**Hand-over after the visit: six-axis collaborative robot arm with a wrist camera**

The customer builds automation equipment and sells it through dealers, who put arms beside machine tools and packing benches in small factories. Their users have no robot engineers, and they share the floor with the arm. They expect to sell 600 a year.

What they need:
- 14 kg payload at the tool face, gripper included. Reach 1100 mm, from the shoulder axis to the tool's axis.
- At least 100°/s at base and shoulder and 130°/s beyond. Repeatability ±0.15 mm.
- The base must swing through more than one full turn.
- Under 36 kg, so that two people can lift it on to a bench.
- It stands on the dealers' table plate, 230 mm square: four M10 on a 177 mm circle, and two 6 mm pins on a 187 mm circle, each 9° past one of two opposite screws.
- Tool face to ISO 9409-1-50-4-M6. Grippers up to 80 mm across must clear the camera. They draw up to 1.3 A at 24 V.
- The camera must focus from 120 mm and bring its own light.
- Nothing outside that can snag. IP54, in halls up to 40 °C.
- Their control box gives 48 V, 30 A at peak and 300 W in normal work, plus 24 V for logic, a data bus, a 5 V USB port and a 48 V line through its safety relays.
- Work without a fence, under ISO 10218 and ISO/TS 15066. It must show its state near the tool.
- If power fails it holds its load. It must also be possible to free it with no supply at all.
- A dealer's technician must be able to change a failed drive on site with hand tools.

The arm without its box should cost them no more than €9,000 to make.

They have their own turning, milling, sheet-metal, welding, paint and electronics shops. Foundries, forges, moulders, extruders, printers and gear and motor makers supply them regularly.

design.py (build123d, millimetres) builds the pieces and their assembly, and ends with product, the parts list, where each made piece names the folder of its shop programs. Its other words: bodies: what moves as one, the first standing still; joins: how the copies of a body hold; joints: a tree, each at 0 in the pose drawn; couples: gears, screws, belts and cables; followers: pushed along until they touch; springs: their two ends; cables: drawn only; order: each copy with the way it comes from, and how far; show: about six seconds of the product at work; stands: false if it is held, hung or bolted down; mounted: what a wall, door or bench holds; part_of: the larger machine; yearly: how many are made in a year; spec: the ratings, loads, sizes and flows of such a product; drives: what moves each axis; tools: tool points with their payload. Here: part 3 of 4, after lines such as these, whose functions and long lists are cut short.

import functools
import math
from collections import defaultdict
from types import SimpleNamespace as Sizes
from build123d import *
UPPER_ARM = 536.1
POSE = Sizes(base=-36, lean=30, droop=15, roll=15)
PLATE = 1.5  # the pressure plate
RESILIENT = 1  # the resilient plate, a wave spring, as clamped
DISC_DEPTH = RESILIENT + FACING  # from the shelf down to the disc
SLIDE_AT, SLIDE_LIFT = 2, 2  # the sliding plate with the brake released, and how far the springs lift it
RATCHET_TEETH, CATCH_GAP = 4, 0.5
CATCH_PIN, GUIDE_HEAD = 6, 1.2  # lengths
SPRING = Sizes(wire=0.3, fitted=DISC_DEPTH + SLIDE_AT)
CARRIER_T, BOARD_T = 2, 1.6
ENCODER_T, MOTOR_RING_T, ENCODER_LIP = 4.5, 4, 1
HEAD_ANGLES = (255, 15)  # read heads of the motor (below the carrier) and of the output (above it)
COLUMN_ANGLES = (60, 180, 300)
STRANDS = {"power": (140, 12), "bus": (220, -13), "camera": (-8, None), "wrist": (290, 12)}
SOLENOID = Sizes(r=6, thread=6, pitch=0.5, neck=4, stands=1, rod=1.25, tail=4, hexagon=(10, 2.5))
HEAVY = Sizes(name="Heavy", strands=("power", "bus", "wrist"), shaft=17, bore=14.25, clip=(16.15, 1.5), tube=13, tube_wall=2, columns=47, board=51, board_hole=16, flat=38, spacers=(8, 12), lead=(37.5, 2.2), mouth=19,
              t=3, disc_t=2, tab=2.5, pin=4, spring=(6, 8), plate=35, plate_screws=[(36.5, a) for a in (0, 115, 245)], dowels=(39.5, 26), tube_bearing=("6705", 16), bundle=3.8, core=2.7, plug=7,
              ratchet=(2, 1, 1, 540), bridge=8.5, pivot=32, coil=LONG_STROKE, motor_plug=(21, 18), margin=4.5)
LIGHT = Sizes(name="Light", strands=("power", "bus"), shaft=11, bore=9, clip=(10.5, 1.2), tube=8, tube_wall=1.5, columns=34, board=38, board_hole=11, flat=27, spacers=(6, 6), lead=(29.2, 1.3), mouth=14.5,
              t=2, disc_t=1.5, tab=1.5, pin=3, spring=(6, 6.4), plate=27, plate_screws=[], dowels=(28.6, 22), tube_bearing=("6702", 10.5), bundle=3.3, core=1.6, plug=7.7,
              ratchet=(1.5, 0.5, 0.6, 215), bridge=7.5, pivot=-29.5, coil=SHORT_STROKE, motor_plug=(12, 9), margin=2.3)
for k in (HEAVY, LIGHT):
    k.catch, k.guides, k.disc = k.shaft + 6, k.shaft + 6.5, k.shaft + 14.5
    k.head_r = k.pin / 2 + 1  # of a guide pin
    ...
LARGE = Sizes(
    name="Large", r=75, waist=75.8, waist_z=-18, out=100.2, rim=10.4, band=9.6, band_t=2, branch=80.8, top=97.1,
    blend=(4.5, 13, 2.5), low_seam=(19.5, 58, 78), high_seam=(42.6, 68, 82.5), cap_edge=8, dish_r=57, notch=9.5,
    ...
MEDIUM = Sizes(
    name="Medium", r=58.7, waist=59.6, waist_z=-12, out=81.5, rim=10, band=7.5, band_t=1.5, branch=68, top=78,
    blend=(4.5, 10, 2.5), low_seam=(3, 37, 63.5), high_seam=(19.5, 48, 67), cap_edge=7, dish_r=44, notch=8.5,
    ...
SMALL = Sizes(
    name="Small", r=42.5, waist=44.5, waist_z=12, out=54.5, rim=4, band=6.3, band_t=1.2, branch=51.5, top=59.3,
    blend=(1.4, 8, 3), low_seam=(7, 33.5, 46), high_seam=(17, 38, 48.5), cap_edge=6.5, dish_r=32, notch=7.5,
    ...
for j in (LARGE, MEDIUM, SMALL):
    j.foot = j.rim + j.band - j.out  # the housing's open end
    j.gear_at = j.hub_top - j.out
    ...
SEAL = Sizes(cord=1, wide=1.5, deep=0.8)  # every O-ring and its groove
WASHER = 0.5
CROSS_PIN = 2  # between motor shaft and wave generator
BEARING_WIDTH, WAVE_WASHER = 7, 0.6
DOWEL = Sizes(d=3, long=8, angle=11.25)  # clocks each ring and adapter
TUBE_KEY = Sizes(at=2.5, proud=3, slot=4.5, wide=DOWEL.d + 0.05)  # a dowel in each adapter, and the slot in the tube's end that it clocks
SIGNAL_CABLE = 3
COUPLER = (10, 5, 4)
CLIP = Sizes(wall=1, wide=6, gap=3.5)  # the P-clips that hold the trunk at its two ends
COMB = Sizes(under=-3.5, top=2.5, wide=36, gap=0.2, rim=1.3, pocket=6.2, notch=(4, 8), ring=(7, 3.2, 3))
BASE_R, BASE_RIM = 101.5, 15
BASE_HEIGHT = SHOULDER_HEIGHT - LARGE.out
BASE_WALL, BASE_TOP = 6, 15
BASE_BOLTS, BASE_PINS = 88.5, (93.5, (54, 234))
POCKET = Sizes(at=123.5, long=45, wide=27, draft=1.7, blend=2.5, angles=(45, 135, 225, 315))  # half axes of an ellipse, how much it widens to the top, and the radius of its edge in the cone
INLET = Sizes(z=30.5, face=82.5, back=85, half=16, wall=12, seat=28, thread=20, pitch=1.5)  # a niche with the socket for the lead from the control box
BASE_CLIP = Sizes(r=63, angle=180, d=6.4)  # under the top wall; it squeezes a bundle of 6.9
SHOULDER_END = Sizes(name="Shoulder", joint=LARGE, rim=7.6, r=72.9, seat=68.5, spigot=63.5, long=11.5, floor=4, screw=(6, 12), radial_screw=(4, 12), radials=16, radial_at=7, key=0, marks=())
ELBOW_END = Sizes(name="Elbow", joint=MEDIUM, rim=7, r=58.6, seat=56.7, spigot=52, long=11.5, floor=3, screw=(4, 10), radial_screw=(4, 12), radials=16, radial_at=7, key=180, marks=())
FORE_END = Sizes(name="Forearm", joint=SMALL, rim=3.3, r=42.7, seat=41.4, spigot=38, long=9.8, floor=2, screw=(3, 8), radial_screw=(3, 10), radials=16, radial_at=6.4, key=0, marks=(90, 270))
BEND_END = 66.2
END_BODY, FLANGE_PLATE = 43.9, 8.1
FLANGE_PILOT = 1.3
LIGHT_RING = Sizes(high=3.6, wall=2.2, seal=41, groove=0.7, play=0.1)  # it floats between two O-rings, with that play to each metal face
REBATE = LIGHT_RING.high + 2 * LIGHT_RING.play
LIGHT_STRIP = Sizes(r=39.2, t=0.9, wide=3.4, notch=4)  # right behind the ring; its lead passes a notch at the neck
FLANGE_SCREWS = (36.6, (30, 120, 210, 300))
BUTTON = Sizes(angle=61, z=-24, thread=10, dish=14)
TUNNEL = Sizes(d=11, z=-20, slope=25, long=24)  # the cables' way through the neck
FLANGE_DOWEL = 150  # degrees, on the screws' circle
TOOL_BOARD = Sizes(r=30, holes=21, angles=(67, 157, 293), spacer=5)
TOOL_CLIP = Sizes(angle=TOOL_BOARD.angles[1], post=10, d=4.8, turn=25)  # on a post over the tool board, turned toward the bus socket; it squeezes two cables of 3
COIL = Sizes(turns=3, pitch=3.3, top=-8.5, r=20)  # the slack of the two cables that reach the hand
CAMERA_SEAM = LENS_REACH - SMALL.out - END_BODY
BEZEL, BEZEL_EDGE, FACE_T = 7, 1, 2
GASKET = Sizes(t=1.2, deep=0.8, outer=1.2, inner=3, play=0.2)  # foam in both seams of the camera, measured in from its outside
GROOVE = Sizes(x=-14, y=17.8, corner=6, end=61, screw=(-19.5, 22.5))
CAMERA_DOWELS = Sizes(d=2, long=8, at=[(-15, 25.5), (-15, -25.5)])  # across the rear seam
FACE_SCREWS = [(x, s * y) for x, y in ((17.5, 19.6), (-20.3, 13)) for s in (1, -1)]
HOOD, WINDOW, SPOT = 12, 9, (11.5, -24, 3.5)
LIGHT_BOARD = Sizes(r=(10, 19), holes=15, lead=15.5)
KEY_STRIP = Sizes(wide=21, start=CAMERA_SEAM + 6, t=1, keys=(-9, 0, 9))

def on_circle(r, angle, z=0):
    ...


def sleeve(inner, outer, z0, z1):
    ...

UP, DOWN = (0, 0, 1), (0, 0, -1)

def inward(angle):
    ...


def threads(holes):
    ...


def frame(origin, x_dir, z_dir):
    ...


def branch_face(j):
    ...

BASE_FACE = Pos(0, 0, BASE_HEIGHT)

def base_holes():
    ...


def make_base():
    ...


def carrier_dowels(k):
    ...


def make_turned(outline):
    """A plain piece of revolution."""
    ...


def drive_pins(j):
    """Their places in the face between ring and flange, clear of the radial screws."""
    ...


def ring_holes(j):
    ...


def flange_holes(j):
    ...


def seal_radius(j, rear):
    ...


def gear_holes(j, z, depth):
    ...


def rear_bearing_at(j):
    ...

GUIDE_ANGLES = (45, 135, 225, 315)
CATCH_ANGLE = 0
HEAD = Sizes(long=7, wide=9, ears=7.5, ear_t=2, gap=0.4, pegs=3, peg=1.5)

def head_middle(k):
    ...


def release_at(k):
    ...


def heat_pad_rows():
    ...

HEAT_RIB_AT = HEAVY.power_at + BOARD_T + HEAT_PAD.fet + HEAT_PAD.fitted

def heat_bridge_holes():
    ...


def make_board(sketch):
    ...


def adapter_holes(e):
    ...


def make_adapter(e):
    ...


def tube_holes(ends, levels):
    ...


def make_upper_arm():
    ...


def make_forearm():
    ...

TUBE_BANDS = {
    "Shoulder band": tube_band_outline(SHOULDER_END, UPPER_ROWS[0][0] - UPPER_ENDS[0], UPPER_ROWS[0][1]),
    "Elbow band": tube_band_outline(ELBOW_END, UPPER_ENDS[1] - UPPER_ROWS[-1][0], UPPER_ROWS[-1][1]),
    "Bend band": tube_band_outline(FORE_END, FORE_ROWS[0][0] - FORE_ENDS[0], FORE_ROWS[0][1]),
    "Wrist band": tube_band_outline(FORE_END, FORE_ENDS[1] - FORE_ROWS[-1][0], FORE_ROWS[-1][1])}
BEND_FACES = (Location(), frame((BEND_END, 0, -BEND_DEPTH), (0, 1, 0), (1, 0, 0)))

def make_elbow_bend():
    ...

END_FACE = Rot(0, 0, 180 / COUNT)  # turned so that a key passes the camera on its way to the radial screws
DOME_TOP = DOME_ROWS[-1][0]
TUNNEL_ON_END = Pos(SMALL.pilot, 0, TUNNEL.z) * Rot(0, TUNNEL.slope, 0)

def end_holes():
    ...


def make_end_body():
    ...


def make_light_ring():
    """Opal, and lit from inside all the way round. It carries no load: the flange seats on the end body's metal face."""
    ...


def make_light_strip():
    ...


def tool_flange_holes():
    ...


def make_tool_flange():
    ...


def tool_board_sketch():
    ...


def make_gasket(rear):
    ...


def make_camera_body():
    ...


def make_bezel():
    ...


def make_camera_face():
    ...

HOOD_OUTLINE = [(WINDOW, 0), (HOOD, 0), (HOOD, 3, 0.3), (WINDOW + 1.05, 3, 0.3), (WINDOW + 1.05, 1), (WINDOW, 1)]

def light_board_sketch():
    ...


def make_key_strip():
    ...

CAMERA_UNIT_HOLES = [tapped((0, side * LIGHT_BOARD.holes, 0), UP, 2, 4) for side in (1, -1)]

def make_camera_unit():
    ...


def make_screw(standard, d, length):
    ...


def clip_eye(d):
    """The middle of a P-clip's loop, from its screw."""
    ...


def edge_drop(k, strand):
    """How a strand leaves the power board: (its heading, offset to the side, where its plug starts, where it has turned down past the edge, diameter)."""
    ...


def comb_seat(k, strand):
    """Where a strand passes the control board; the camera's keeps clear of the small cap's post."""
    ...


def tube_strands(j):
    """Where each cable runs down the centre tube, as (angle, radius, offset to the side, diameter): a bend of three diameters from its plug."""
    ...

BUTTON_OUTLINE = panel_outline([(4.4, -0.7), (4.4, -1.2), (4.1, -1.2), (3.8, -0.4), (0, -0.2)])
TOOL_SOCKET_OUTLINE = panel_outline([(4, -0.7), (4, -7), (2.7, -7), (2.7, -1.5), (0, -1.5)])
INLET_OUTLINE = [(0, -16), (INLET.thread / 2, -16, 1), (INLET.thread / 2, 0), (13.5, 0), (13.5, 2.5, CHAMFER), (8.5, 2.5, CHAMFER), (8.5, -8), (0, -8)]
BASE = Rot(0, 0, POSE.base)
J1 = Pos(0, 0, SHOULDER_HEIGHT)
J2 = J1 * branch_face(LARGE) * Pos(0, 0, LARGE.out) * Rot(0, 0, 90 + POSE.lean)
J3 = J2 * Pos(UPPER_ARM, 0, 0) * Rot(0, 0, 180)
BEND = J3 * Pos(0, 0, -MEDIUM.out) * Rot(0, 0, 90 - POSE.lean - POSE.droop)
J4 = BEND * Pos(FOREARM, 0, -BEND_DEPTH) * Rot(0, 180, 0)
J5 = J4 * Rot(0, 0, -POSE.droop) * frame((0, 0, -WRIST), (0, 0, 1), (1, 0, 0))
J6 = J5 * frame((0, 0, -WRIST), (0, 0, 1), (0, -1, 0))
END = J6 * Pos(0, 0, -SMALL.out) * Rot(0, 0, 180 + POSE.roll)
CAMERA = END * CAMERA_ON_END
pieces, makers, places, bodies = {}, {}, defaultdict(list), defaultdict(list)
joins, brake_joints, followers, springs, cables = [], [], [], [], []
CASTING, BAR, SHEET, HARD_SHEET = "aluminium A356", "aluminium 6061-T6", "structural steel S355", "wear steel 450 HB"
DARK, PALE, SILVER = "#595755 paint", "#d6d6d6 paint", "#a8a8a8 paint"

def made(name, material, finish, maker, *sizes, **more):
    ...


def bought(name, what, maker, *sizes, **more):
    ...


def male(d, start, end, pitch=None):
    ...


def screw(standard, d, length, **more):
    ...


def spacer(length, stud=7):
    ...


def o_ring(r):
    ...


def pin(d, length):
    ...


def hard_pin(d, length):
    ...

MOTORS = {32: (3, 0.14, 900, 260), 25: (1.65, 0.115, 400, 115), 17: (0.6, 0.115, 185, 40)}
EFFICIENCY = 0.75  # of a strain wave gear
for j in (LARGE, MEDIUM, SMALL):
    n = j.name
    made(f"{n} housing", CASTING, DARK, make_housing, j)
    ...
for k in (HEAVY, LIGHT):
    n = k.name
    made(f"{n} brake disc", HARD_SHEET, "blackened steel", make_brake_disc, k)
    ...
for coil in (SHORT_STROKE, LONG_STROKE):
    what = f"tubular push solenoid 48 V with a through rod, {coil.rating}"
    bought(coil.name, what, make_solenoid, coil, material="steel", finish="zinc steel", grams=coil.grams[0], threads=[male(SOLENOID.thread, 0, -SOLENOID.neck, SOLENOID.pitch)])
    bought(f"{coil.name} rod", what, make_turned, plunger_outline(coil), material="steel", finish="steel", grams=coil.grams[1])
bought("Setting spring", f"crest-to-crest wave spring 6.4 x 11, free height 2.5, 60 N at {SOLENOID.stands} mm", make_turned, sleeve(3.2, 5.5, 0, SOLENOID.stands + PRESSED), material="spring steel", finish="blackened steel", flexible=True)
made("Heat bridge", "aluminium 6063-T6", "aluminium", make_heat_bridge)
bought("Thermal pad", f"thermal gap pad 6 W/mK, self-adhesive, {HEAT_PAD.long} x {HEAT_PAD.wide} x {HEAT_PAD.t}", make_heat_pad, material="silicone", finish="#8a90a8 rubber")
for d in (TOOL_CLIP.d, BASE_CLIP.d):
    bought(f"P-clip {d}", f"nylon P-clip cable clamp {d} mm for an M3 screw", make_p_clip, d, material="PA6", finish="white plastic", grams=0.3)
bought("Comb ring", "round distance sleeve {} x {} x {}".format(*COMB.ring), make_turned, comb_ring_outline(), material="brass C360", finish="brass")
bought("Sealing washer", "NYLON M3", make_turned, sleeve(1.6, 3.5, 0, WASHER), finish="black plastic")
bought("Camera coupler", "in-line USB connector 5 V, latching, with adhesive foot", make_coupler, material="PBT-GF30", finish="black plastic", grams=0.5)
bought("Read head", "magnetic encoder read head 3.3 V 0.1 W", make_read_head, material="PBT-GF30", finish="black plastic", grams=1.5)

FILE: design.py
made("Base", CASTING, PALE, make_base)
made("Upper arm", CASTING, DARK, make_upper_arm)
made("Elbow bend", CASTING, PALE, make_elbow_bend)
made("Forearm", BAR, DARK, make_forearm)
for e in (SHOULDER_END, ELBOW_END, FORE_END):
    made(f"{e.name} adapter", BAR, DARK, make_adapter, e)
for name, outline in TUBE_BANDS.items():
    made(name, "rubber NBR", "#262626 rubber", make_turned, outline)
made("End body", CASTING, SILVER, make_end_body)
made("Light ring", "PC", "#12c8f0 plastic", make_light_ring)
bought("Light strip", f"flexible RGB COB LED strip 24 V 0.9 W, self-adhesive, {LIGHT_STRIP.wide} x 242", make_light_strip, material="silicone", finish="white plastic", grams=1)
made("Tool flange", BAR, "aluminium", make_tool_flange)
made("Tool board", "FR4", "green", lambda: make_board(tool_board_sketch()))
made("Camera body", "PC-ABS", SILVER, make_camera_body)
made("Camera bezel", "PC-ABS", SILVER, make_bezel)
made("Camera gasket", "foam", "#606060 rubber", make_gasket, True)
made("Bezel gasket", "foam", "#606060 rubber", make_gasket, False)
made("Camera face", "acrylic", "white plastic", make_camera_face)
made("Lens hood", BAR, "aluminium", make_turned, HOOD_OUTLINE)
made("Camera light board", "FR4", "white", lambda: make_board(light_board_sketch()))
made("Key strip", "silicone", "#a4a4a4 rubber", make_key_strip)
bought("Lens window", "coated glass window 20 x 1", make_turned, sleeve(0, WINDOW + 1, 0, 1), material="glass", finish="#1b1430 plastic")
bought("Spot window", "dark filter glass 7 x 2", make_turned, sleeve(0, SPOT[2], 0, FACE_T), material="glass", finish="black plastic")
bought("Camera unit", "camera module, 5 megapixel colour, autofocus from 100 mm, USB 5 V 1.5 W", make_camera_unit, material="aluminium", finish="black plastic", grams=35, threads=threads(CAMERA_UNIT_HOLES))
bought("Camera key", "sealed key switch 6 mm, 24 V 50 mA", make_turned, sleeve(0, 3, -5, 0), material="PBT-GF30", finish="black plastic", grams=0.4)
PANEL_THREAD = [male(BUTTON.thread, -2, -11, 1)]
bought("Guide button", "flush push button switch M10, 24 V 0.1 A, IP65", make_turned, BUTTON_OUTLINE, material="stainless steel 303", finish="steel", grams=5, threads=PANEL_THREAD)
bought("Digital socket", "M8 panel socket connector, 8 pins, 24 V 1.5 A", make_turned, TOOL_SOCKET_OUTLINE, material="brass C360", finish="nickel", grams=5, threads=PANEL_THREAD)
bought("Analogue socket", "M8 panel socket connector, 5 pins, 24 V", make_turned, TOOL_SOCKET_OUTLINE, material="brass C360", finish="nickel", grams=5, threads=PANEL_THREAD)
# The screws' length suits the user's table, so they are drawn down to the mounting face only
bought("Table screw", "cap screw M10, 8.8, into the table", make_screw, "ISO4762", 10, BASE_RIM, material="steel", finish="steel", hosted=True, threads=[male(10, 0, -BASE_RIM)])
bought("Base socket", "flush push-pull hybrid panel connector M20 for the supply, 48 V 30 A, 24 V, enable line, bus and USB", make_turned, INLET_OUTLINE, material="brass C360", finish="nickel", grams=32, threads=[male(INLET.thread, 0, -16, INLET.pitch)])


# ================================================================ copies, and the order in which they go together
def fit(piece, place, body):
    places[piece].append(place)
    bodies[body].append(f"{piece}-{len(places[piece])}")
    return bodies[body][-1]


def point(place, p=(0, 0, 0)):
    return [round(v, 3) for v in Plane(place).from_local_coords(p)]


def way(place, v=UP):
    return [round(c, 6) for c in (Plane(place).from_local_coords(v) - place.position).normalized()]


def put(copies, place, v, travel):
    return {"put": [copies] if isinstance(copies, str) else list(copies), "from": way(place, v), "travel": travel}


def group(name, first, *steps):
    return {"group": name, "steps": [{"put": [first] if isinstance(first, str) else first}, *steps]}


def seat_of(place, h, depth=None):
    """Where a screw's head bears in a hole."""
    depth = (h.counterbore[1] if h.counterbore else 0) if depth is None else depth
    return place * Location(Plane(Vector(h.at) + Vector(h.along) * depth, z_dir=-Vector(h.along)))


def screw_in(piece, place, holes, body, travel=40, depth=None):
    """One step for screws that go in the same way, else one each."""
    seats = [seat_of(place, h, depth) for h in holes]
    names = [fit(piece, s, body) for s in seats]
    if len({h.along for h in holes}) == 1:
        return [put(names, seats[0], UP, travel)]
    return [put(name, s, UP, travel) for name, s in zip(names, seats)]


def dowel(j, face, link, body, proud=DOWEL.long / 2 - 0.5):
    """Under a thin adapter it is a size shorter, so that it doesn't bottom in the link."""
    long = DOWEL.long - 2 * (proud < 2.5)
    name = fit(pin(DOWEL.d, long), face * Pos(on_circle(j.link_bolts, DOWEL.angle, proud - long)), body)
    joins.append([name, link, "press"])
    return put(name, face, UP, 15)


def sealed(r, face, body):
    """An O-ring whose groove lies just above the plane face."""
    return put(fit(o_ring(r), face * Pos(0, 0, SEAL.deep / 2), body), face, UP, 15)


def stretched(piece, place, body, on):
    name = fit(piece, place, body)
    joins.append([name, on, "press"])
    return {"put": [name], "in_place": "opened"}


def carrier(title, k, shelf, body):
    """The carrier with both read heads."""
    under, over = shelf * Pos(0, 0, k.carrier_at), shelf * Pos(0, 0, k.carrier_at + CARRIER_T)
    steps = []
    for side, angle, flip in zip((under, over), HEAD_ANGLES, (180, 0)):
        head = side * Rot(0, 0, angle) * Pos(head_middle(k), 0, 0) * Rot(flip, 0, 0)
        steps += [put(fit("Read head", head, body), head, UP, 15), put([fit(screw("ISO4762", 2, 4), head * Pos(0, s * HEAD.ears, HEAD.ear_t), body) for s in (1, -1)], head, UP, 15)]
    return group(f"{title} carrier", fit(f"{k.name} carrier", under, body), *steps)


def heat_bridge(title, shelf, body):
    """Its foot is screwed down on thermal paste."""
    name, pads = fit("Heat bridge", shelf, body), [fit("Thermal pad", shelf * Pos(0, y, HEAT_RIB_AT), body) for y in heat_pad_rows()]
    joins.extend([pad, name, "glue"] for pad in pads)
    return group(f"{title} heat bridge", name, put(pads, shelf, DOWN, 10)), [put(f"@{title} heat bridge", shelf, UP, 70), *screw_in(screw("ISO4762", 3, 10), shelf, heat_bridge_holes(), body, 70)]


def brake(title, j, shelf, body):
    """Drawn released: the solenoid's rod holds the lever down, and the lever the sliding plate. Without current the springs lift
    the catch pin into the ratchet's path; the disc then slips between its friction washers and softens the stop.
    Gives the groups that are built aside, and the steps that fit the solenoid: it is set against its own lever, once the carrier is screwed down."""
    k = j.kit
    n, (disc_body, rod_body, lever_body, catch_body) = k.name, (f"{title} brake {part}" for part in ("disc", "rod", "lever", "catch"))
    disc = fit(f"{n} brake disc", shelf * Pos(0, 0, -DISC_DEPTH - k.disc_t), disc_body)
    facing = fit(f"{n} friction washer", shelf * Pos(0, 0, -DISC_DEPTH), body)
    resilient = fit(f"{j.name} resilient plate", shelf * Pos(0, 0, -RESILIENT), body)
    plate = fit(f"{n} pressure plate", shelf, body)
    feet = [shelf * Pos(on_circle(k.guides, a, -DISC_DEPTH)) for a in GUIDE_ANGLES]
    coils, guides = [fit(f"{n} brake spring", p, disc_body) for p in feet], [fit(f"{n} guide pin", p, disc_body) for p in feet]
    slide = fit(f"{n} sliding plate", shelf * Pos(0, 0, SLIDE_AT), catch_body)
    catch = fit(hard_pin(k.pin, CATCH_PIN), shelf * Pos(on_circle(k.catch, CATCH_ANGLE, k.ratchet_at - CATCH_GAP - CATCH_PIN)), catch_body)
    lever = fit(f"{n} brake lever", shelf, lever_body)
    axle = shelf * frame((k.pivot, -k.axle / 2, k.pivot_at), (1, 0, 0), (0, 1, 0))
    pivot = fit(f"{n} pivot pin", axle, body)
    seat = shelf * Pos(-k.solenoid, 0, k.carrier_at + CARRIER_T)
    setting, can = fit("Setting spring", seat, body), seat * Pos(0, 0, SOLENOID.stands)
    solenoid, button = [fit(k.coil.name, can, body), fit(f"{k.coil.name} rod", can, rod_body)], fit(f"{n} release button", shelf * Pos(-k.solenoid, 0, release_at(k)), rod_body)
    joins.extend([[catch, slide, "press"], [pivot, plate, "press"], [button, solenoid[1], "glue"]])
    swing = math.asin(SLIDE_LIFT / abs(k.pivot))
    brake_joints.extend([
        {"name": disc_body, "type": "hinge", "on": body, "moves": disc_body, "at": point(shelf, (0, 0, -DISC_DEPTH - k.disc_t / 2)), "axis": way(shelf), "holds_by": [facing, disc]},
        {"name": rod_body, "type": "slide", "on": body, "moves": rod_body, "at": point(shelf, (-k.solenoid, 0, k.carrier_at)), "axis": way(shelf), "range": [0, k.coil.stroke], "holds_by": solenoid},
        {"name": lever_body, "type": "hinge", "on": body, "moves": lever_body, "at": point(shelf, (k.pivot, 0, k.pivot_at)), "axis": way(axle, UP if k.pivot > 0 else DOWN), "range": [0, round(math.degrees(swing), 1)]},
        {"name": catch_body, "type": "slide", "on": disc_body, "moves": catch_body, "at": point(shelf, (0, 0, SLIDE_AT)), "axis": way(shelf), "range": [0, SLIDE_LIFT]}])
    followers.extend([{"joint": lever_body, "between": [lever, solenoid[1]], "toward": 1}, {"joint": catch_body, "between": [slide, lever], "toward": 1}])
    springs.extend({"copy": coil, "from": [disc_body, point(p)], "to": [catch_body, point(p, (0, 0, SPRING.fitted))]} for coil, p in zip(coils, feet))
    return [group(f"{title} catch", slide, put(catch, shelf, UP, 10)),
            group(f"{title} brake", disc, put(facing, shelf, UP, 10), put(resilient, shelf, UP, 10), put(plate, shelf, UP, 10), put(coils, shelf, UP, 20), put(f"@{title} catch", shelf, UP, 20), put(guides, shelf, UP, 20),
                  put(lever, shelf, UP, 20), put(pivot, axle, UP, k.axle + 5)), carrier(title, k, shelf, body)], [put(setting, shelf, UP, 60), put(solenoid, shelf, UP, 60), put(button, shelf, UP, 60)]

def joint(title, j, place, face, body, output):
    """Builds a joint aside. place is its housing's frame on body; face is its output face on the body output."""
    n, k, rotor = j.name, j.kit, f"{title} rotor"
    gear, turned_gear, shelf = place * Pos(0, 0, j.gear_at), face * Pos(0, 0, j.hub_top), place * Pos(0, 0, j.shelf)
    level = lambda z: shelf * Pos(0, 0, z)
    housing = fit(f"{n} housing", place, body)
    stator = fit(f"{n} stator", place * Pos(0, 0, j.stator_at), body)
    hat, wave = fit(f"{n} flexspline", gear, body), fit(f"{n} wave generator", gear, rotor)
    unit = [hat, wave, fit(f"{n} output bearing outer ring", gear, body), fit(f"{n} output bearing inner ring", turned_gear, output), fit(f"{n} circular spline", turned_gear, output)]
    front, rear = [[fit(f"{n} shaft bearing inner ring", gear * Pos(0, 0, z), rotor), fit(f"{n} shaft bearing outer ring", gear * Pos(0, 0, z), b)] for z, b in ((-BEARING_WIDTH, output), (rear_bearing_at(j), body))]
    shaft, magnets = fit(f"{n} motor shaft", place, rotor), fit(f"{n} rotor", place, rotor)
    flange, tube = fit(f"{n} output flange", face, output), fit(f"{n} centre tube", face * Pos(0, 0, j.hub_bottom + 1.5), output)
    clip = fit(f"{k.name} circlip", level(k.clip_at), rotor)
    washer, slips = f"{k.name} ratchet washer", f"{title} ratchet"
    clutch = [fit(washer, level(k.ratchet_at - k.lining), rotor), fit(f"{k.name} ratchet", level(k.ratchet_at), slips),
              fit(washer, level(k.ratchet_at + k.ratchet_t), rotor), fit(f"{k.name} ratchet spring", level(k.clip_at - k.cone), rotor)]
    brake_joints.append({"name": slips, "type": "hinge", "on": rotor, "moves": slips, "at": point(shelf, (0, 0, k.ratchet_at + k.ratchet_t / 2)), "axis": way(shelf), "holds_by": [clutch[2], clutch[1]]})
    motor_ring = fit(f"{k.name} motor encoder ring", level(k.carrier_at - 0.5 - MOTOR_RING_T), rotor)
    output_ring = fit(f"{k.name} output encoder ring", level(k.carrier_at + CARRIER_T + 0.5), output)
    tube_bearing = [fit(f"{k.name} tube bearing {part} ring", level(k.carrier_at), b) for part, b in (("inner", output), ("outer", body))]
    cross = place * frame((j.wave[1] - 2.7, 0, j.cross_pin_at), (0, 1, 0), (1, 0, 0))
    cross_pin = fit(pin(CROSS_PIN, j.rotor[0] - j.wave[1] + 2.5), cross, rotor)
    dowels = [fit(pin(DOWEL.d, k.dowels[1]), shelf * Pos(x, y, 0.5 * (k is LIGHT) - DOWEL.long / 2), body) for x, y in carrier_dowels(k)]
    joins.extend([[stator, housing, "glue"], [magnets, shaft, "glue"], [cross_pin, shaft, "press"], [shaft, wave, "press"], [front[0], wave, "press"], [rear[0], wave, "press"], [tube, flange, "press"],
                  [clip, shaft, "snap"], [motor_ring, shaft, "glue"], [tube_bearing[0], tube, "press"], [output_ring, tube, "glue"], *([name, housing, "press"] for name in dowels)])
    control, power = fit(f"{k.name} control board", level(k.control_at), body), fit(f"{k.name} power board", level(k.power_at), body)
    grommet = fit(f"{n} grommet", level(k.control_at), body)
    coupler = fit("Camera coupler", level(k.power_at + BOARD_T) * Rot(0, 0, STRANDS["camera"][0]) * Pos(k.mouth, 0, 0), body)
    joins.extend([[grommet, control, "press"], [coupler, power, "glue"]])
    posts = [put([fit(spacer(long, 5), shelf * Pos(on_circle(r, a, sum(j.posts[:i]))), body) for r, a in j.cap_screws if i == 0 or a != 0], place, UP, 90) for i, long in enumerate(j.posts)]  # the cable comb's post is completed later
    column = lambda piece, z: put([fit(piece, level(z) * Pos(on_circle(k.columns, a)), body) for a in COLUMN_ANGLES], place, UP, 60)
    brake_groups, solenoid = brake(title, j, shelf, body)
    *bridge_groups, cooling = heat_bridge(title, shelf, body) if j is LARGE else [[]]
    steps = [
        group(f"{title} motor shaft", shaft, put(cross_pin, cross, UP, 15)),
        group(f"{title} control board", control, put(grommet, place, UP, 10)),
        group(f"{title} gear", unit, put(rear, place, UP, 40), put(front, place, DOWN, 15),
              put(fit(f"{n} wave washer", gear * Pos(0, 0, rear_bearing_at(j) + BEARING_WIDTH), body), place, UP, 30),
              put(fit(o_ring(seal_radius(j, True)), gear * Pos(0, 0, j.gear_long - SEAL.deep / 2), body), place, UP, 30),
              put(fit(f"{n} bearing cover", gear, body), place, UP, 40), put(f"@{title} motor shaft", place, UP, 30), put(magnets, place, UP, 70)),
        group(f"{title} flange", flange, put(tube, place, UP, 30)),
        *brake_groups, *bridge_groups]
    steps.append(group(
        title, housing, put(stator, place, DOWN, 130), put(f"@{title} gear", place, DOWN, 160),
        *screw_in(screw("ISO4762", *j.gear_screw), gear, gear_holes(j, j.spline[2], 0), body, 70),
        put(fit(o_ring(seal_radius(j, False)), turned_gear * Pos(0, 0, SEAL.deep / 2), output), place, DOWN, 15), put(f"@{title} flange", place, DOWN, 170),
        *screw_in(screw("ISO4762", *j.hub_screw), face, flange_holes(j).under, output),
        put(dowels, place, UP, 60), put(fit(f"{k.name} friction washer", level(-k.ledge), body), place, UP, 80), put(f"@{title} brake", place, UP, 80),
        *(put(fit(screw("ISO4762", 3, 6), shelf * Pos(on_circle(r, a, PLATE)), body), place, UP, 60) for r, a in k.plate_screws),
        column(spacer(round(k.carrier_at - PLATE), 6), PLATE),
        *(put(name, place, UP, 70) for name in (*clutch, clip, motor_ring)),
        put(f"@{title} carrier", place, UP, 70), put(tube_bearing, place, UP, 60), put(output_ring, place, UP, 60), column(spacer(k.spacers[0], 6), k.carrier_at + CARRIER_T), *solenoid,
        put(f"@{title} control board", place, UP, 60), column(spacer(k.spacers[1], 6), k.control_at + BOARD_T),
        put(power, place, UP, 60), column(screw("ISO4762", 3, 6), k.power_at + BOARD_T), put(coupler, place, UP, 60), *cooling, *posts))
    rotors.append((title, body, [wave, hat if LINKS.index(body) > LINKS.index(output) else unit[-1]], [stator, magnets]))
    return steps, housing


def output_ring(j, face, link, body):
    """Screws the bright ring to a link, and presses its drive pins in."""
    ring, (d, long, _) = fit(f"{j.name} output ring", face, body), j.drive_pin
    pins = [fit(hard_pin(d, long), face * Pos(p) * Pos(0, 0, -long / 2), body) for p in drive_pins(j)]
    joins.extend([name, ring, "press"] for name in pins)
    return [dowel(j, face, link, body), sealed(j.link_seal, face, body), put(ring, face, UP, 20), *screw_in(screw(*j.link_screw[:3]), face, ring_holes(j).top, body), put(pins, face, UP, 25)]


def lock(j, face, body):
    """The radial screws between ring and flange, and the band that hides them and seals the seam."""
    ring = f"{j.name} output ring-{len(places[f'{j.name} output ring'])}"
    return [*screw_in(screw("ISO10642", *j.radial_screw), face, ring_holes(j).radial[:j.radials], body, 30), stretched(f"{j.name} band", face * Pos(0, 0, j.rim), body, ring)]


def adapter(e, face, link, body):
    name, holes = fit(f"{e.name} adapter", face, body), adapter_holes(e)
    seat = seat_of(face, holes.radial[-1], DOWEL.long - TUBE_KEY.proud)
    key = fit(pin(DOWEL.d, DOWEL.long), seat, body)
    joins.append([key, name, "press"])
    return [dowel(e.joint, face, link, body, min(DOWEL.long / 2, e.rim - 1.5) - 0.5), sealed(e.joint.link_seal, face, body), put(name, face, UP, 20),
            *screw_in(screw("ISO7380", *e.screw), face, holes.top, body), put(key, seat, UP, 15)]


def clamp_tube(e, face, band, tube, body):
    holes = tube_holes([e], [e.rim])
    return [*screw_in(screw("ISO10642", *e.radial_screw), face, holes, body, 20), stretched(band, face * Pos(0, 0, e.rim + TUBE_BANDS[band][2][1]) * Rot(180, 0, 0), body, tube)]


def p_clip(d, place, body):
    return [put(fit(f"P-clip {d}", place, body), place, UP, 60), put(fit(screw("ISO4762", 3, 8, finish="blackened steel"), place * Pos(0, 0, 2 * CLIP.wall), body), place, UP, 60)]


def cable_comb(title, j, place, body):
    """It goes in last, when the trunk is threaded: the strands are pressed into its slits above the housing's rim, it is lowered past the boards, and they are plugged in.
    It comes out the same way, with the boards in place. In a wrist it sits in the cap's post, under that post's upper spacer."""
    k, long = j.kit, COMB.ring[2]
    foot = place * Pos(k.columns, 0, j.shelf)
    post = [] if j is SMALL else [put(fit(spacer(k.comb_at, 5), foot, body), place, UP, 90)]
    comb, ring = [fit(piece, foot * Pos(0, 0, k.comb_at), body) for piece in (f"{k.name} cable comb", "Comb ring")]
    joins.append([comb, ring, "overmould"])
    fastener = spacer(j.post - k.comb_at - long, long + 5) if j is SMALL else screw("ISO4762", 3, 8, finish="blackened steel")
    return [group(f"{title} comb", ring, put(comb, place, DOWN, 10)), *post, put(f"@{title} comb", place, UP, 60), put(fit(fastener, foot * Pos(0, 0, k.comb_at + long), body), place, UP, 60)]


def close(j, place, body):
    heads = [place * Pos(on_circle(r, a, j.shelf + j.post + j.cap_wall)) for r, a in j.cap_screws]
    return [put(fit(f"{j.name} crescent", place, body), place, UP, 80), put(fit(f"{j.name} cap", place, body), place, UP, 70),
            put([fit("Sealing washer", p, body) for p in heads], place, UP, 20), put([fit(screw("ISO4762", 3, 8, finish="blackened steel"), p * Pos(0, 0, WASHER), body) for p in heads], place, UP, 20)]


LINKS = ["base", "shoulder", "upper arm", "forearm", "wrist 1", "wrist 2", "hand"]
FOOT, SHOULDER, UPPER, FORE, WRIST_1, WRIST_2, HAND = LINKS
# Each joint: its size, its housing's frame, its output face, the housing's body and the body that the face is on.
JOINTS = {
    "J1": (LARGE, J1, BASE * BASE_FACE, SHOULDER, FOOT), "J2": (LARGE, J2, J1 * branch_face(LARGE), UPPER, SHOULDER), "J3": (MEDIUM, J3, BEND, UPPER, FORE),
    "J4": (SMALL, J4, J5 * branch_face(SMALL), FORE, WRIST_1), "J5": (SMALL, J5, J6 * branch_face(SMALL), WRIST_1, WRIST_2), "J6": (SMALL, J6, END * END_FACE, WRIST_2, HAND)}
FACE = {title: row[2] for title, row in JOINTS.items()}
COMBED = ("J1", "J4", "J5", "J6")  # the strands in their windows come from a centre tube
rotors, order, housing_of = [], [], {}
base = fit("Base", BASE, FOOT)
for title, row in JOINTS.items():
    steps, housing_of[title] = joint(title, *row)
    order += steps

# From the base outward. Every screw in metal goes in with thread locker; the table closes the base from below.
inlet = seat_of(BASE, base_holes().inlet[0])
table_screws = [fit("Table screw", BASE * Pos(on_circle(BASE_BOLTS, a, BASE_RIM)), FOOT) for a in POCKET.angles]
base_clip = BASE * Rot(0, 0, BASE_CLIP.angle) * Pos(BASE_CLIP.r, 0, BASE_HEIGHT - BASE_TOP) * Rot(180, 0, 0)
order += [group("foot", base, put(fit("Base socket", inlet, FOOT), inlet, UP, 30), *p_clip(BASE_CLIP.d, base_clip, FOOT)), {"put": ["@foot"]},
          put(table_screws, BASE, UP, 90)]
for title, link, body in (("J1", base, FOOT), ("J2", housing_of["J1"], SHOULDER)):
    order += [*output_ring(LARGE, FACE[title], link, body), put(f"@{title}", FACE[title], UP, 40), *lock(LARGE, FACE[title], body)]

root, tip = J2 * branch_face(LARGE), J3 * branch_face(MEDIUM)
upper_arm = fit("Upper arm", root * Pos(0, 0, -LARGE.branch), UPPER)
order += [*adapter(SHOULDER_END, root, housing_of["J2"], UPPER), put(upper_arm, root, UP, 30), *clamp_tube(SHOULDER_END, root, "Shoulder band", upper_arm, UPPER),
          group("elbow", "@J3", *adapter(ELBOW_END, tip, housing_of["J3"], UPPER)), put("@elbow", root, UP, 30), *clamp_tube(ELBOW_END, tip, "Elbow band", upper_arm, UPPER)]

root, tip = BEND * BEND_FACES[1], J4 * branch_face(SMALL)
bend, forearm = fit("Elbow bend", BEND, FORE), fit("Forearm", root * Pos(0, 0, -BEND_END), FORE)
order += [group("bend", bend, *output_ring(MEDIUM, BEND, bend, FORE), *adapter(FORE_END, root, bend, FORE)), put("@bend", BEND, DOWN, 30), *lock(MEDIUM, BEND, FORE),
          put(forearm, root, UP, 30), *clamp_tube(FORE_END, root, "Bend band", forearm, FORE),
          group("first wrist", "@J4", *adapter(FORE_END, tip, housing_of["J4"], FORE)), put("@first wrist", root, UP, 30), *clamp_tube(FORE_END, tip, "Wrist band", forearm, FORE)]
for title, after, name, body in (("J4", "J5", "second wrist", WRIST_1), ("J5", "J6", "third wrist", WRIST_2)):
    order += [group(name, f"@{after}", *output_ring(SMALL, FACE[title], housing_of[after], body)), put(f"@{name}", FACE[title], DOWN, 30), *lock(SMALL, FACE[title], body)]

# The end module and the camera.
end_body, camera_body, bezel = fit("End body", END, HAND), fit("Camera body", CAMERA, HAND), fit("Camera bezel", CAMERA, HAND)
panel = [seat_of(END, h) for h in end_holes().radial]
key_seats = [CAMERA * Pos(0, y, DOME_TOP - KEY_STRIP.t) for y in KEY_STRIP.keys]
keys, strip = [fit("Camera key", p, HAND) for p in key_seats], fit("Key strip", CAMERA, HAND)
face_plate, hood = fit("Camera face", CAMERA, HAND), fit("Lens hood", CAMERA, HAND)
window, spot = fit("Lens window", CAMERA * Pos(0, 0, 1), HAND), fit("Spot window", CAMERA * Pos(*SPOT[:2], 0), HAND)
joins += [*([key, end_body, "glue"] for key in keys), [strip, end_body, "glue"], [face_plate, bezel, "glue"], [hood, face_plate, "glue"], [window, hood, "glue"], [spot, face_plate, "glue"]]
TOOL_BOARD_AT = FLANGE_PILOT + TOOL_BOARD.spacer - END_BODY
on_tool_board = lambda piece, z, angles=TOOL_BOARD.angles: put([fit(piece, END * Pos(on_circle(TOOL_BOARD.holes, a, z)), HAND) for a in angles], END, UP, 20)
tool_clip = END * Rot(0, 0, TOOL_CLIP.angle) * Pos(TOOL_BOARD.holes, 0, TOOL_BOARD_AT + BOARD_T + TOOL_CLIP.post) * Rot(0, 0, TOOL_CLIP.turn)
light_strip = fit("Light strip", END, HAND)
joins.append([light_strip, end_body, "glue"])
CAMERA_SCREWS = [CAMERA * Pos(GROOVE.screw[0], s * GROOVE.screw[1], GROOVE.end) * Rot(180, 0, 0) for s in (1, -1)]
bright_screw = screw("ISO4762", 3, 12, finish="zinc steel")
flange_dowel = fit(pin(DOWEL.d, DOWEL.long), END * Pos(on_circle(FLANGE_SCREWS[0], FLANGE_DOWEL, 0.5 - DOWEL.long / 2 - END_BODY)), HAND)
camera_dowels = [fit(pin(CAMERA_DOWELS.d, CAMERA_DOWELS.long), CAMERA * Pos(x, y, CAMERA_SEAM + 0.5 - CAMERA_DOWELS.long / 2), HAND) for x, y in CAMERA_DOWELS.at]
joins += [[name, end_body, "press"] for name in (flange_dowel, *camera_dowels)]
LIGHT_BOARD_PLACE = CAMERA * Pos(0, 0, BEZEL) * Rot(180, 0, 0)
order += [
    group("tool flange", fit("Tool flange", END, HAND), sealed(LIGHT_RING.seal, END * Pos(0, 0, -END_BODY - LIGHT_RING.groove), HAND), put(fit("Light ring", END, HAND), END, UP, 15),
          sealed(LIGHT_RING.seal, END * Pos(0, 0, REBATE - LIGHT_RING.play - END_BODY), HAND), on_tool_board(spacer(TOOL_BOARD.spacer, 5), FLANGE_PILOT - END_BODY), put(fit("Tool board", END * Pos(0, 0, TOOL_BOARD_AT), HAND), END, UP, 15),
          on_tool_board(screw("ISO4762", 3, 5), TOOL_BOARD_AT + BOARD_T, TOOL_BOARD.angles[::2]), on_tool_board(spacer(TOOL_CLIP.post, 5), TOOL_BOARD_AT + BOARD_T, [TOOL_CLIP.angle]), *p_clip(TOOL_CLIP.d, tool_clip, HAND)),
    group("camera face", face_plate, put(hood, CAMERA, UP, 10), put(window, CAMERA, UP, 10), put(spot, CAMERA, UP, 10)),
    group("camera", camera_body, put(fit("Camera unit", CAMERA * Pos(0, 0, BEZEL + 2.5), HAND), CAMERA, UP, 80), put(fit("Camera light board", LIGHT_BOARD_PLACE, HAND), CAMERA, DOWN, 15),
          put([fit(screw("ISO4762", 2, 8), LIGHT_BOARD_PLACE * Pos(0, s * LIGHT_BOARD.holes, BOARD_T), HAND) for s in (1, -1)], CAMERA, DOWN, 20),
          put(fit("Bezel gasket", CAMERA * Pos(0, 0, BEZEL - GASKET.deep), HAND), CAMERA, DOWN, 15), put(bezel, CAMERA, DOWN, 15),
          put([fit(screw("TAPPING", 2.2, 9.5, finish="zinc steel"), CAMERA * Pos(x, y, FACE_T) * Rot(180, 0, 0), HAND) for x, y in FACE_SCREWS], CAMERA, DOWN, 20), put("@camera face", CAMERA, DOWN, 10),
          put(fit("Camera gasket", CAMERA * Pos(0, 0, CAMERA_SEAM - GASKET.deep), HAND), CAMERA, UP, 15)),
    group("end module", end_body, *(put(fit(piece, p, HAND), p, UP, 20) for piece, p in zip(("Guide button", "Digital socket", "Analogue socket"), panel)),
          put(keys, END, UP, 15), put(strip, END, UP, 60), *output_ring(SMALL, FACE["J6"], end_body, HAND),
          put(light_strip, END, DOWN, 15), put([flange_dowel, *camera_dowels], END, DOWN, 15), put("@tool flange", END, DOWN, 30), *screw_in(bright_screw, END, tool_flange_holes().face[5:], HAND),
          put("@camera", END, DOWN, 20),
          put([fit("Sealing washer", p, HAND) for p in CAMERA_SCREWS], CAMERA, DOWN, 80), put([fit(bright_screw, p * Pos(0, 0, WASHER), HAND) for p in CAMERA_SCREWS], CAMERA, DOWN, 80)),
    put("@end module", END, DOWN, 30), *lock(SMALL, FACE["J6"], HAND)]
for title, (j, place, _, body, _) in JOINTS.items():
    order += [*(cable_comb(title, j, place, body) if title in COMBED else []), *close(j, place, body)]


# ================================================================ wiring
# 48 V, 30 A peak, fused in the control box: through the base socket and the power pair (2.5 mm2), power board to power board. At J3 a slow 8 A fuse on the power board guards
#   the thin pair (0.75 mm2) to the wrist. Each power board's three-phase bridge feeds the motor through the motor lead (J1, J2: 28 A peak; J3: 18 A; J4 to J6: 6.3 A),
#   with a shunt in each leg that is read both ways, and a thermistor beside the transistors. This rail feeds nothing else. The box's braking chopper (54 V, 400 W) lies on the
#   arm's side of the contactor. If the lead itself opens, each drive stops feeding back at 56 V, and a suppressor diode on each power board takes what is left in the windings.
# Enable line, 48 V, 1 A, from the box's safety relays, ahead of the contactor: a core of the bus cable, to each power board. It alone feeds the 12 V of the gate drivers and
#   the brake solenoids (0.25 A to pull in, one after the other, then chopped), and no motor can feed it. A solenoid draws only an unloaded catch, so at each start the drive first
#   backs the tooth off. Without drive power the rescue release is the red button under each cap, which frees a fully loaded catch; the link then sinks, and is held or slung first.
# The stop button at the box first has the drives slow the arm, and within 0.5 s opens enable line and contactor. No gate can then be driven, and below 37 V on the enable line
#   a second switch in series with each solenoid opens too: the torque is off and the brakes fall in, whatever a processor or one transistor does.
# 24 V, limited to 2 A in the box: in the bus cable, with the bus pair, to each power board and the tool board. It keeps the control boards alive (3.3 V for processor and read
#   heads, 0.15 A in all) after a stop; they take this rail or the enable line, whichever is higher, so a fault on this one drops no brake.
#   The tool board takes 0.1 A, and passes 1.5 A to the M8 sockets through an electronic fuse that limits at 1.6 A.
# The 24 V returns through the power pair: only the last bus cable, to the tool board, has a return core, so no motor current strays into a thin one.
# Each read head and each motor's thermistor has a lead to a socket on top of its control board. The tool board reads the button and the camera's keys, and drives the red, green
#   and blue of the light strip and the camera's light board. The camera has a USB line of its own, 5 V 0.3 A, from the base socket, with a coupler under each cap.
# No mains enters the arm: all rails are extra-low voltage.
# The trunk is four loose strands of fine wire in PTFE: plus, minus, bus and camera line. Each is gripped at both ends of the stretch that twists: by the grommet at the rear of a
#   centre tube, and beyond the slack at the tube's mouth by a comb in the next joint, or by a P-clip in base and hand. J1 has a slack turn, and J6 a coil that winds up and opens.
SOCKET_HEIGHT = 2.8


def stop(body, place, p, v):
    return [body, point(place, p), way(place, v)]


def backward(route):
    return [[body, p, [-c for c in v]] for body, p, v in route[::-1]]


def board_level(j, strand):
    return j.shelf + j.kit.power_at + BOARD_T + (COUPLER[2] / 2 if strand == "camera" else SOCKET_HEIGHT)


def tube_route(title, strand):
    """From the plug on the power board through the grommet and down the centre tube, to the output face."""
    j, place, _, body, output = JOINTS[title]
    (angle, r, side, d), z = tube_strands(j)[strand], board_level(j, strand)
    turned_to = place * Rot(0, 0, angle)
    plug = [stop(body, turned_to, (j.kit.mouth, side, z), (-1, 0, 0))] if r + 3 * d < j.kit.mouth - 1 else []
    return [*plug, stop(body, turned_to, (r + 3 * d, side, z), (-1, 0, 0)), stop(body, turned_to, (r, side, z - 3 * d), DOWN), stop(output, turned_to, (r, side, j.hub_bottom - j.out + 5.5), DOWN)]


def over_edge(title, strand):
    """From the plug on the power board over the board's flat edge."""
    j, place, _, body, _ = JOINTS[title]
    k, z = j.kit, board_level(j, strand)
    (angle, y, edge, x, d), seat = edge_drop(k, strand), comb_seat(k, strand)[:2]
    turned_to = place * Rot(0, 0, angle)
    straight = [stop(body, turned_to, (edge, y, z), (1, 0, 0))] if x - 3 * d > edge else []
    comb = [stop(body, place, (*seat, j.shelf + k.comb_at + COMB.under), DOWN)] if title in COMBED else []
    return [*straight, stop(body, turned_to, (x - 3 * d, y, z), (1, 0, 0)), stop(body, place, (*seat, z - 3 * d), DOWN), *comb]


def window_route(title, strand):
    """Over the edge, down through the window and out along the branch into an arm tube."""
    j, place, _, body, _ = JOINTS[title]
    y = {"plus": 13.5, "minus": 10.5, "bus": -12, "camera": -5}[strand]
    low, far = {"Large": ((64.5, 0.8 * y, 24), 100), "Medium": ((57, y, 18), 90), "Small": ((38.5, y, 19), 70)}[j.name]
    return [*over_edge(title, strand), stop(body, place, low, (0.15, 0, -1)), stop(body, place, (far, 0.8 * y, 0), (1, 0, 0))]


def bow_route(title, other, strand):
    """Over the edge, and in a slack bow to one side into the other joint's centre tube, which opens into this one's branch."""
    j, place, _, body, _ = JOINTS[title]
    tube, turn = tube_route(other, strand), 3 * SIGNAL_CABLE
    x, y, z = Plane(place).to_local_coords(Vector(tube[-1][1]))
    side, r, lane = {"plus": (1, 9, 14.5), "minus": (1, 6, 12.5), "bus": (-1, 9, 14.5), "camera": (-1, 8, None)}[strand]
    r, back = (r + 4, 4) if j is LARGE else (r, 3)
    window = [stop(body, place, (36.3, side * lane, 23), (0.25, 0.35 * side, -1))] if j is SMALL and lane else []
    return [*over_edge(title, strand), *window, stop(body, place, (x - turn - back, y + side * (turn + r), z + r), DOWN), stop(body, place, (x - turn, y + side * turn, z), (0, -side, 0)), *backward(tube)]


def turns(body, place, rows):
    """Stops of a cable that winds anticlockwise round the axis, from rows of (angle, radius, height)."""
    return [stop(body, place, on_circle(r, angle, z), on_circle(1, angle + 90)) for angle, r, z in rows]


def base_route(strand):
    """From the socket through the P-clip, and in a slack turn to the middle."""
    side, out, up = {"plus": (4.5, -1.4, -1.4), "minus": (1.5, 1.4, -1.4), "bus": (-4.5, 1.4, 1.4), "camera": (-1.5, -1.4, 1.4)}[strand]
    x, z = clip_eye(BASE_CLIP.d)
    r, level = BASE_CLIP.r + x + out, BASE_HEIGHT - BASE_TOP - z + up
    rows = [(135, r - 2, level - 7), (BASE_CLIP.angle, r, level), *((BASE_CLIP.angle + 90 * i, r - 7 * i, level - 3 * i) for i in range(1, 5))]
    return [stop(FOOT, BASE, (side, INLET.face - 16, INLET.z + 4 * (strand == "camera")), (0, -1, 0)), *turns(FOOT, BASE, rows),
            stop(FOOT, BASE, on_circle(r - 34, BASE_CLIP.angle + 80, level - 12), on_circle(1, BASE_CLIP.angle + 215))]


def hand_coil(strand):
    """From the centre tube's mouth in a spiral outward, round the coil, and through the P-clip."""
    out, quarters, (r, angle, drop, heading) = {"bus": (-1.5, 4 * COIL.turns, (13, 115, -10, 160)), "camera": (1.5, 4 * COIL.turns - 2, (13, 280, -11, 320))}[strand]
    x, z = clip_eye(TOOL_CLIP.d)
    rows = [(TOOL_CLIP.angle - 90 * i, COIL.r + 1.1 * out + 4 * (i == 1), COIL.top - COIL.pitch * (COIL.turns - i / 4)) for i in range(quarters, 0, -1)]
    return [stop(HAND, END, on_circle(r, angle, drop), on_circle(1, heading)), *turns(HAND, END, rows), *(stop(HAND, tool_clip, (x + out, side * CLIP.wide / 2, z), (0, 1, 0)) for side in (-1, 1))]


def legs(strand):
    """The seven stretches of a trunk strand, from the base socket to the end module."""
    fore, side = BEND * BEND_FACES[1], {"plus": 4.5, "minus": 1.5, "bus": -4.5, "camera": -1.5}[strand]
    return [
        [*base_route(strand), *backward(tube_route("J1", strand))],
        bow_route("J1", "J2", strand),
        [*window_route("J2", strand), stop(UPPER, J2, (UPPER_ARM / 2, 0, 2 * side), (1, 0, 0)), *backward(window_route("J3", strand))],
        [*tube_route("J3", strand), stop(FORE, fore, (20 + side, 0, -20), UP), *backward(window_route("J4", strand))],
        backward(bow_route("J5", "J4", strand)),
        backward(bow_route("J6", "J5", strand)),
        tube_route("J6", strand)]


def cable(d, colour, route):
    cables.append({"d": d, "finish": f"{colour} rubber", "through": route})


# Mouths of the tool board's upright sockets; the light strip's lies flat under it.
TOOL_PLUGS = {"bus": (-5, -4), "button": (9, 12), "digital": (8.5, -11.5), "analogue": (-8.5, -15), "keys": (21, 5), "light": (21, -4)}
STRIP_PLUG = TOOL_BOARD.r - 3
PLUG_TOP = TOOL_BOARD_AT + BOARD_T + 4.2


def through_neck(y, z=0):
    return [stop(HAND, END * TUNNEL_ON_END, (x, y, z), (1, 0, 0)) for x in (-1, TUNNEL.long - 2)]


for strand, colour in (("plus", "red"), ("minus", "black")):
    for route, (j, *_) in zip(legs(strand), JOINTS.values()):
        cable(j.kit.core, colour, route)
for strand, colour, end in (("bus", "blue", [stop(HAND, END, (*TOOL_PLUGS["bus"], PLUG_TOP), DOWN)]),
                            ("camera", "grey", [stop(HAND, END, (0, -9, -21), (1, 0, 0)), *through_neck(0), stop(HAND, CAMERA, (0, 0, BEZEL + 24.5), DOWN)])):
    *stretches, last = legs(strand)
    for route in [*stretches, last + hand_coil(strand) + end]:
        cable(SIGNAL_CABLE, colour, route)

for j, place, _, body, _ in JOINTS.values():
    k, shelf = j.kit, place * Pos(0, 0, j.shelf)
    (y, d), on_board = k.lead, k.control_at + BOARD_T + 1.5
    # The motor's lead is drawn as one cable. It lies in a fold, so that it is plugged in before the power board is lowered.
    r, start = 3 * d, -1.5
    fold = [((0, -j.web - 0.5), UP), ((0, start), UP), ((-r - 2, start + r), (-1, 0, 0)), ((-2 * r - 4, start + 2 * r), UP), ((-r - 2, start + 3 * r), (1, 0, 0)), ((0, start + 4 * r), UP)]
    fold += [((0, plug), UP)] if (plug := k.power_at - k.motor_plug[1]) > start + 4 * r + 1 else []
    cable(d, "yellow", [stop(body, shelf, (x, y, z), v) for (x, z), v in fold])
    cable(0.8, "white", [stop(body, shelf, (2, y - 1, -j.web - 0.5), UP), stop(body, shelf, (2, y - 1, 2), UP), stop(body, shelf, (6.5, y - 3, k.carrier_at), UP),
                         stop(body, shelf, (1, k.plugs["thermistor"][1] + 6 - 0.5 * (k is HEAVY), k.control_at), UP), stop(body, shelf, (*k.plugs["thermistor"][:2], on_board), (0, -1, 0))])
    # Each read head's lead goes round the control board's edge.
    for name, angle, z, edge in (("motor head", HEAD_ANGLES[0], k.carrier_at - 2.7, 7.5), ("output head", HEAD_ANGLES[1], k.carrier_at + CARRIER_T + 1.7, k.flat + 1 - k.plugs["output head"][0])):
        *mouth, heading = k.plugs[name]
        first = stop(body, shelf, on_circle(head_middle(k) + HEAD.long / 2, angle, z), on_circle(1, angle))
        cable(1, "grey", [first, stop(body, shelf, Vector(*mouth) + on_circle(edge, heading, k.control_at - 0.5), UP), stop(body, shelf, (*mouth, on_board), inward(heading))])
    x, y, _ = k.plugs["solenoid"]
    for colour, side in (("red", 0.6), ("black", -0.6)):
        cable(0.8, colour, [stop(body, shelf, (x + side, at, on_board), (0, 1, 0)) for at in (SOLENOID.r, y)])

for side in (0.5, -0.5):
    cable(0.8, "grey", [stop(HAND, panel[0], (side, 0, -14), DOWN), stop(HAND, END, (TOOL_PLUGS["button"][0] + side, TOOL_PLUGS["button"][1], PLUG_TOP), DOWN)])
cable(0.8, "white", [stop(HAND, END, (LIGHT_STRIP.r, 0, REBATE / 2 - END_BODY), (-1, 0, 0)), stop(HAND, END, (SMALL.pilot, 0, REBATE - 0.8 - END_BODY), (-1, 0, 0.3)),
                     stop(HAND, END, (STRIP_PLUG, 0, TOOL_BOARD_AT - 1.5), (-1, 0, 0))])
for seat, plug in zip(panel[1:], ("digital", "analogue")):
    cable(2, "grey", [stop(HAND, seat, (0, 0, -14), DOWN), stop(HAND, END, (*TOOL_PLUGS[plug], PLUG_TOP), DOWN)])
for seat, y in zip(key_seats, KEY_STRIP.keys):
    cable(1, "grey", [stop(HAND, seat, (0, 0, -5), DOWN), *backward(through_neck(3, y / 7)), stop(HAND, END, (TOOL_PLUGS["keys"][0] - y / 7, TOOL_PLUGS["keys"][1], PLUG_TOP), DOWN)])
cable(1.5, "white", [stop(HAND, CAMERA, (LIGHT_BOARD.lead, 0, BEZEL + 4.2), UP), stop(HAND, CAMERA, (LIGHT_BOARD.lead, -3, 45), UP), *backward(through_neck(-3)), stop(HAND, END, (*TOOL_PLUGS["light"], PLUG_TOP), DOWN)])

# ================================================================ axes: (direction, angle from the upright home pose, range, speed, peak torque)
AXES = {
    "J1": ((0, 0, 1), -POSE.base, 270, 120, 353), "J2": ((1, 0, 0), POSE.lean, 180, 120, 353), "J3": ((1, 0, 0), -90 - POSE.lean - POSE.droop, 163, 180, 157),
    "J4": ((1, 0, 0), POSE.droop, 180, 150, 54), "J5": ((0, 1, 0), 90, 180, 150, 54), "J6": ((0, 0, 1), POSE.roll, 270, 180, 54)}
hinges, couples, drives = [], [], []
for (title, (axis, angle, reach, _, _)), before, after in zip(AXES.items(), LINKS, LINKS[1:]):
    hinges.append({"name": title, "type": "hinge", "on": before, "moves": after, "at": point(FACE[title]), "axis": list(axis), "range": [-reach - angle, reach - angle]})
for (title, body, gear, motor), after in zip(rotors, LINKS[1:]):
    axis, _, _, speed, peak = AXES[title]
    j, place = JOINTS[title][:2]
    hinges.append({"name": f"{title} rotor", "type": "hinge", "on": body, "moves": f"{title} rotor", "at": point(place), "axis": list(axis)})
    # The flexspline is held and the circular spline is the output, which adds one turn.
    couples.append({"follows": f"{title} rotor", "drive": title, "ratio": (j.ratio + 1) * (-1 if body == after else 1), "between": gear, "unit": True})
    drives.append({"joint": title, "by": motor, "rated": round(MOTORS[j.gear][0] * j.ratio * EFFICIENCY), "peak": peak, "speed": speed, "brake": True})

SHOW = [
    {"move": {"J1": -35, "J2": -45, "J3": 25, "J4": 20, "J5": 0, "J6": -105}, "seconds": 1.2},
    {"light": True, "seconds": 0.3},
    {"move": {"J1": -35, "J2": -70, "J3": 35, "J4": 35, "J5": 0, "J6": -105}, "seconds": 0.8},
    {"move": {"J1": 10, "J2": -25, "J3": 35, "J4": -10, "J5": 0, "J6": 30}, "seconds": 1},
    {"move": {"J1": 80, "J2": -50, "J3": 70, "J4": 40, "J5": -60, "J6": 170}, "seconds": 1.3},
    {"move": {"J1": 0, "J2": 0, "J3": 0, "J4": 0, "J5": 0, "J6": 0}, "seconds": 1.4}]


def copies_of(name):
    shape = makers[name]()
    return [place * shape for place in places[name]]


if __name__ == "__main__":
    assembly = Compound(children=[
        *copies_of("Large housing"),  # Large housing
        *copies_of("Large cap"),  # Large cap
        *copies_of("Large crescent"),  # Large crescent
        *copies_of("Large band"),  # Large band
        *copies_of("Large output ring"),  # Large output ring
        *copies_of("Large output flange"),  # Large output flange
        *copies_of("Large centre tube"),  # Large centre tube
        *copies_of("Large bearing cover"),  # Large bearing cover
        *copies_of("Large motor shaft"),  # Large motor shaft
        *copies_of("Large circular spline"),  # Large circular spline
        *copies_of("Large output bearing inner ring"),  # Large output bearing inner ring
        *copies_of("Large output bearing outer ring"),  # Large output bearing outer ring
        *copies_of("Large flexspline"),  # Large flexspline
        *copies_of("Large wave generator"),  # Large wave generator
        *copies_of("Large stator"),  # Large stator
        *copies_of("Large rotor"),  # Large rotor
        *copies_of("Large shaft bearing inner ring"),  # Large shaft bearing inner ring
        *copies_of("Large shaft bearing outer ring"),  # Large shaft bearing outer ring
        *copies_of("Large wave washer"),  # Large wave washer
        *copies_of("Large resilient plate"),  # Large resilient plate
        *copies_of("Large grommet"),  # Large grommet
        *copies_of("Medium housing"),  # Medium housing
        *copies_of("Medium cap"),  # Medium cap
        *copies_of("Medium crescent"),  # Medium crescent
        *copies_of("Medium band"),  # Medium band
        *copies_of("Medium output ring"),  # Medium output ring
        *copies_of("Medium output flange"),  # Medium output flange
        *copies_of("Medium centre tube"),  # Medium centre tube
        *copies_of("Medium bearing cover"),  # Medium bearing cover
        *copies_of("Medium motor shaft"),  # Medium motor shaft
        *copies_of("Medium circular spline"),  # Medium circular spline
        *copies_of("Medium output bearing inner ring"),  # Medium output bearing inner ring
        *copies_of("Medium output bearing outer ring"),  # Medium output bearing outer ring
        *copies_of("Medium flexspline"),  # Medium flexspline
        *copies_of("Medium wave generator"),  # Medium wave generator
        *copies_of("Medium stator"),  # Medium stator
        *copies_of("Medium rotor"),  # Medium rotor
        *copies_of("Medium shaft bearing inner ring"),  # Medium shaft bearing inner ring
        *copies_of("Medium shaft bearing outer ring"),  # Medium shaft bearing outer ring
        *copies_of("Medium wave washer"),  # Medium wave washer
        *copies_of("Medium resilient plate"),  # Medium resilient plate
        *copies_of("Medium grommet"),  # Medium grommet
        *copies_of("Small housing"),  # Small housing
        *copies_of("Small cap"),  # Small cap
        *copies_of("Small crescent"),  # Small crescent
        *copies_of("Small band"),  # Small band
        *copies_of("Small output ring"),  # Small output ring
        *copies_of("Small output flange"),  # Small output flange
        *copies_of("Small centre tube"),  # Small centre tube
        *copies_of("Small bearing cover"),  # Small bearing cover
        *copies_of("Small motor shaft"),  # Small motor shaft
        *copies_of("Small circular spline"),  # Small circular spline
        *copies_of("Small output bearing inner ring"),  # Small output bearing inner ring
        *copies_of("Small output bearing outer ring"),  # Small output bearing outer ring
        *copies_of("Small flexspline"),  # Small flexspline
        *copies_of("Small wave generator"),  # Small wave generator
        *copies_of("Small stator"),  # Small stator
        *copies_of("Small rotor"),  # Small rotor
        *copies_of("Small shaft bearing inner ring"),  # Small shaft bearing inner ring
        *copies_of("Small shaft bearing outer ring"),  # Small shaft bearing outer ring
        *copies_of("Small wave washer"),  # Small wave washer
        *copies_of("Small resilient plate"),  # Small resilient plate
        *copies_of("Small grommet"),  # Small grommet
        *copies_of("Heavy brake disc"),  # Heavy brake disc
        *copies_of("Heavy pressure plate"),  # Heavy pressure plate
        *copies_of("Heavy sliding plate"),  # Heavy sliding plate
        *copies_of("Heavy brake lever"),  # Heavy brake lever
        *copies_of("Heavy ratchet"),  # Heavy ratchet
        *copies_of("Heavy release button"),  # Heavy release button
        *copies_of("Heavy cable comb"),  # Heavy cable comb
        *copies_of("Heavy carrier"),  # Heavy carrier
        *copies_of("Heavy control board"),  # Heavy control board
        *copies_of("Heavy power board"),  # Heavy power board
        *copies_of("Heavy brake spring"),  # Heavy brake spring
        *copies_of("Heavy guide pin"),  # Heavy guide pin
        *copies_of("Heavy friction washer"),  # Heavy friction washer
        *copies_of("Heavy ratchet washer"),  # Heavy ratchet washer
        *copies_of("Heavy ratchet spring"),  # Heavy ratchet spring
        *copies_of("Heavy tube bearing inner ring"),  # Heavy tube bearing inner ring
        *copies_of("Heavy tube bearing outer ring"),  # Heavy tube bearing outer ring
        *copies_of("Heavy pivot pin"),  # Heavy pivot pin
        *copies_of("Heavy circlip"),  # Heavy circlip
        *copies_of("Heavy motor encoder ring"),  # Heavy motor encoder ring
        *copies_of("Heavy output encoder ring"),  # Heavy output encoder ring
        *copies_of("Light brake disc"),  # Light brake disc
        *copies_of("Light pressure plate"),  # Light pressure plate
        *copies_of("Light sliding plate"),  # Light sliding plate
        *copies_of("Light brake lever"),  # Light brake lever
        *copies_of("Light ratchet"),  # Light ratchet
        *copies_of("Light release button"),  # Light release button
        *copies_of("Light cable comb"),  # Light cable comb
        *copies_of("Light carrier"),  # Light carrier
        *copies_of("Light control board"),  # Light control board
        *copies_of("Light power board"),  # Light power board
        *copies_of("Light brake spring"),  # Light brake spring
        *copies_of("Light guide pin"),  # Light guide pin
        *copies_of("Light friction washer"),  # Light friction washer
        *copies_of("Light ratchet washer"),  # Light ratchet washer
        *copies_of("Light ratchet spring"),  # Light ratchet spring
        *copies_of("Light tube bearing inner ring"),  # Light tube bearing inner ring
        *copies_of("Light tube bearing outer ring"),  # Light tube bearing outer ring
        *copies_of("Light pivot pin"),  # Light pivot pin
        *copies_of("Light circlip"),  # Light circlip
        *copies_of("Light motor encoder ring"),  # Light motor encoder ring
        *copies_of("Light output encoder ring"),  # Light output encoder ring
        *copies_of("Solenoid"),  # Solenoid
        *copies_of("Long solenoid"),  # Long solenoid
        *copies_of("Setting spring"),  # Setting spring
        *copies_of("Heat bridge"),  # Heat bridge
        *copies_of("Thermal pad"),  # Thermal pad
        *copies_of("P-clip 4.8"),  # P-clip 4.8
        *copies_of("P-clip 6.4"),  # P-clip 6.4
        *copies_of("Comb ring"),  # Comb ring
        *copies_of("Sealing washer"),  # Sealing washer
        *copies_of("Camera coupler"),  # Camera coupler
        *copies_of("Solenoid rod"),  # Solenoid rod
        *copies_of("Long solenoid rod"),  # Long solenoid rod
        *copies_of("Read head"),  # Read head
        *copies_of("Base"),  # Base
        *copies_of("Upper arm"),  # Upper arm
        *copies_of("Elbow bend"),  # Elbow bend
        *copies_of("Forearm"),  # Forearm
        *copies_of("Shoulder adapter"),  # Shoulder adapter
        *copies_of("Elbow adapter"),  # Elbow adapter
        *copies_of("Forearm adapter"),  # Forearm adapter
        *copies_of("Shoulder band"),  # Shoulder band
        *copies_of("Elbow band"),  # Elbow band
        *copies_of("Bend band"),  # Bend band
        *copies_of("Wrist band"),  # Wrist band
        *copies_of("End body"),  # End body
        *copies_of("Light ring"),  # Light ring
        *copies_of("Light strip"),  # Light strip
        *copies_of("Tool flange"),  # Tool flange
        *copies_of("Tool board"),  # Tool board
        *copies_of("Camera body"),  # Camera body
        *copies_of("Camera bezel"),  # Camera bezel
        *copies_of("Camera gasket"),  # Camera gasket
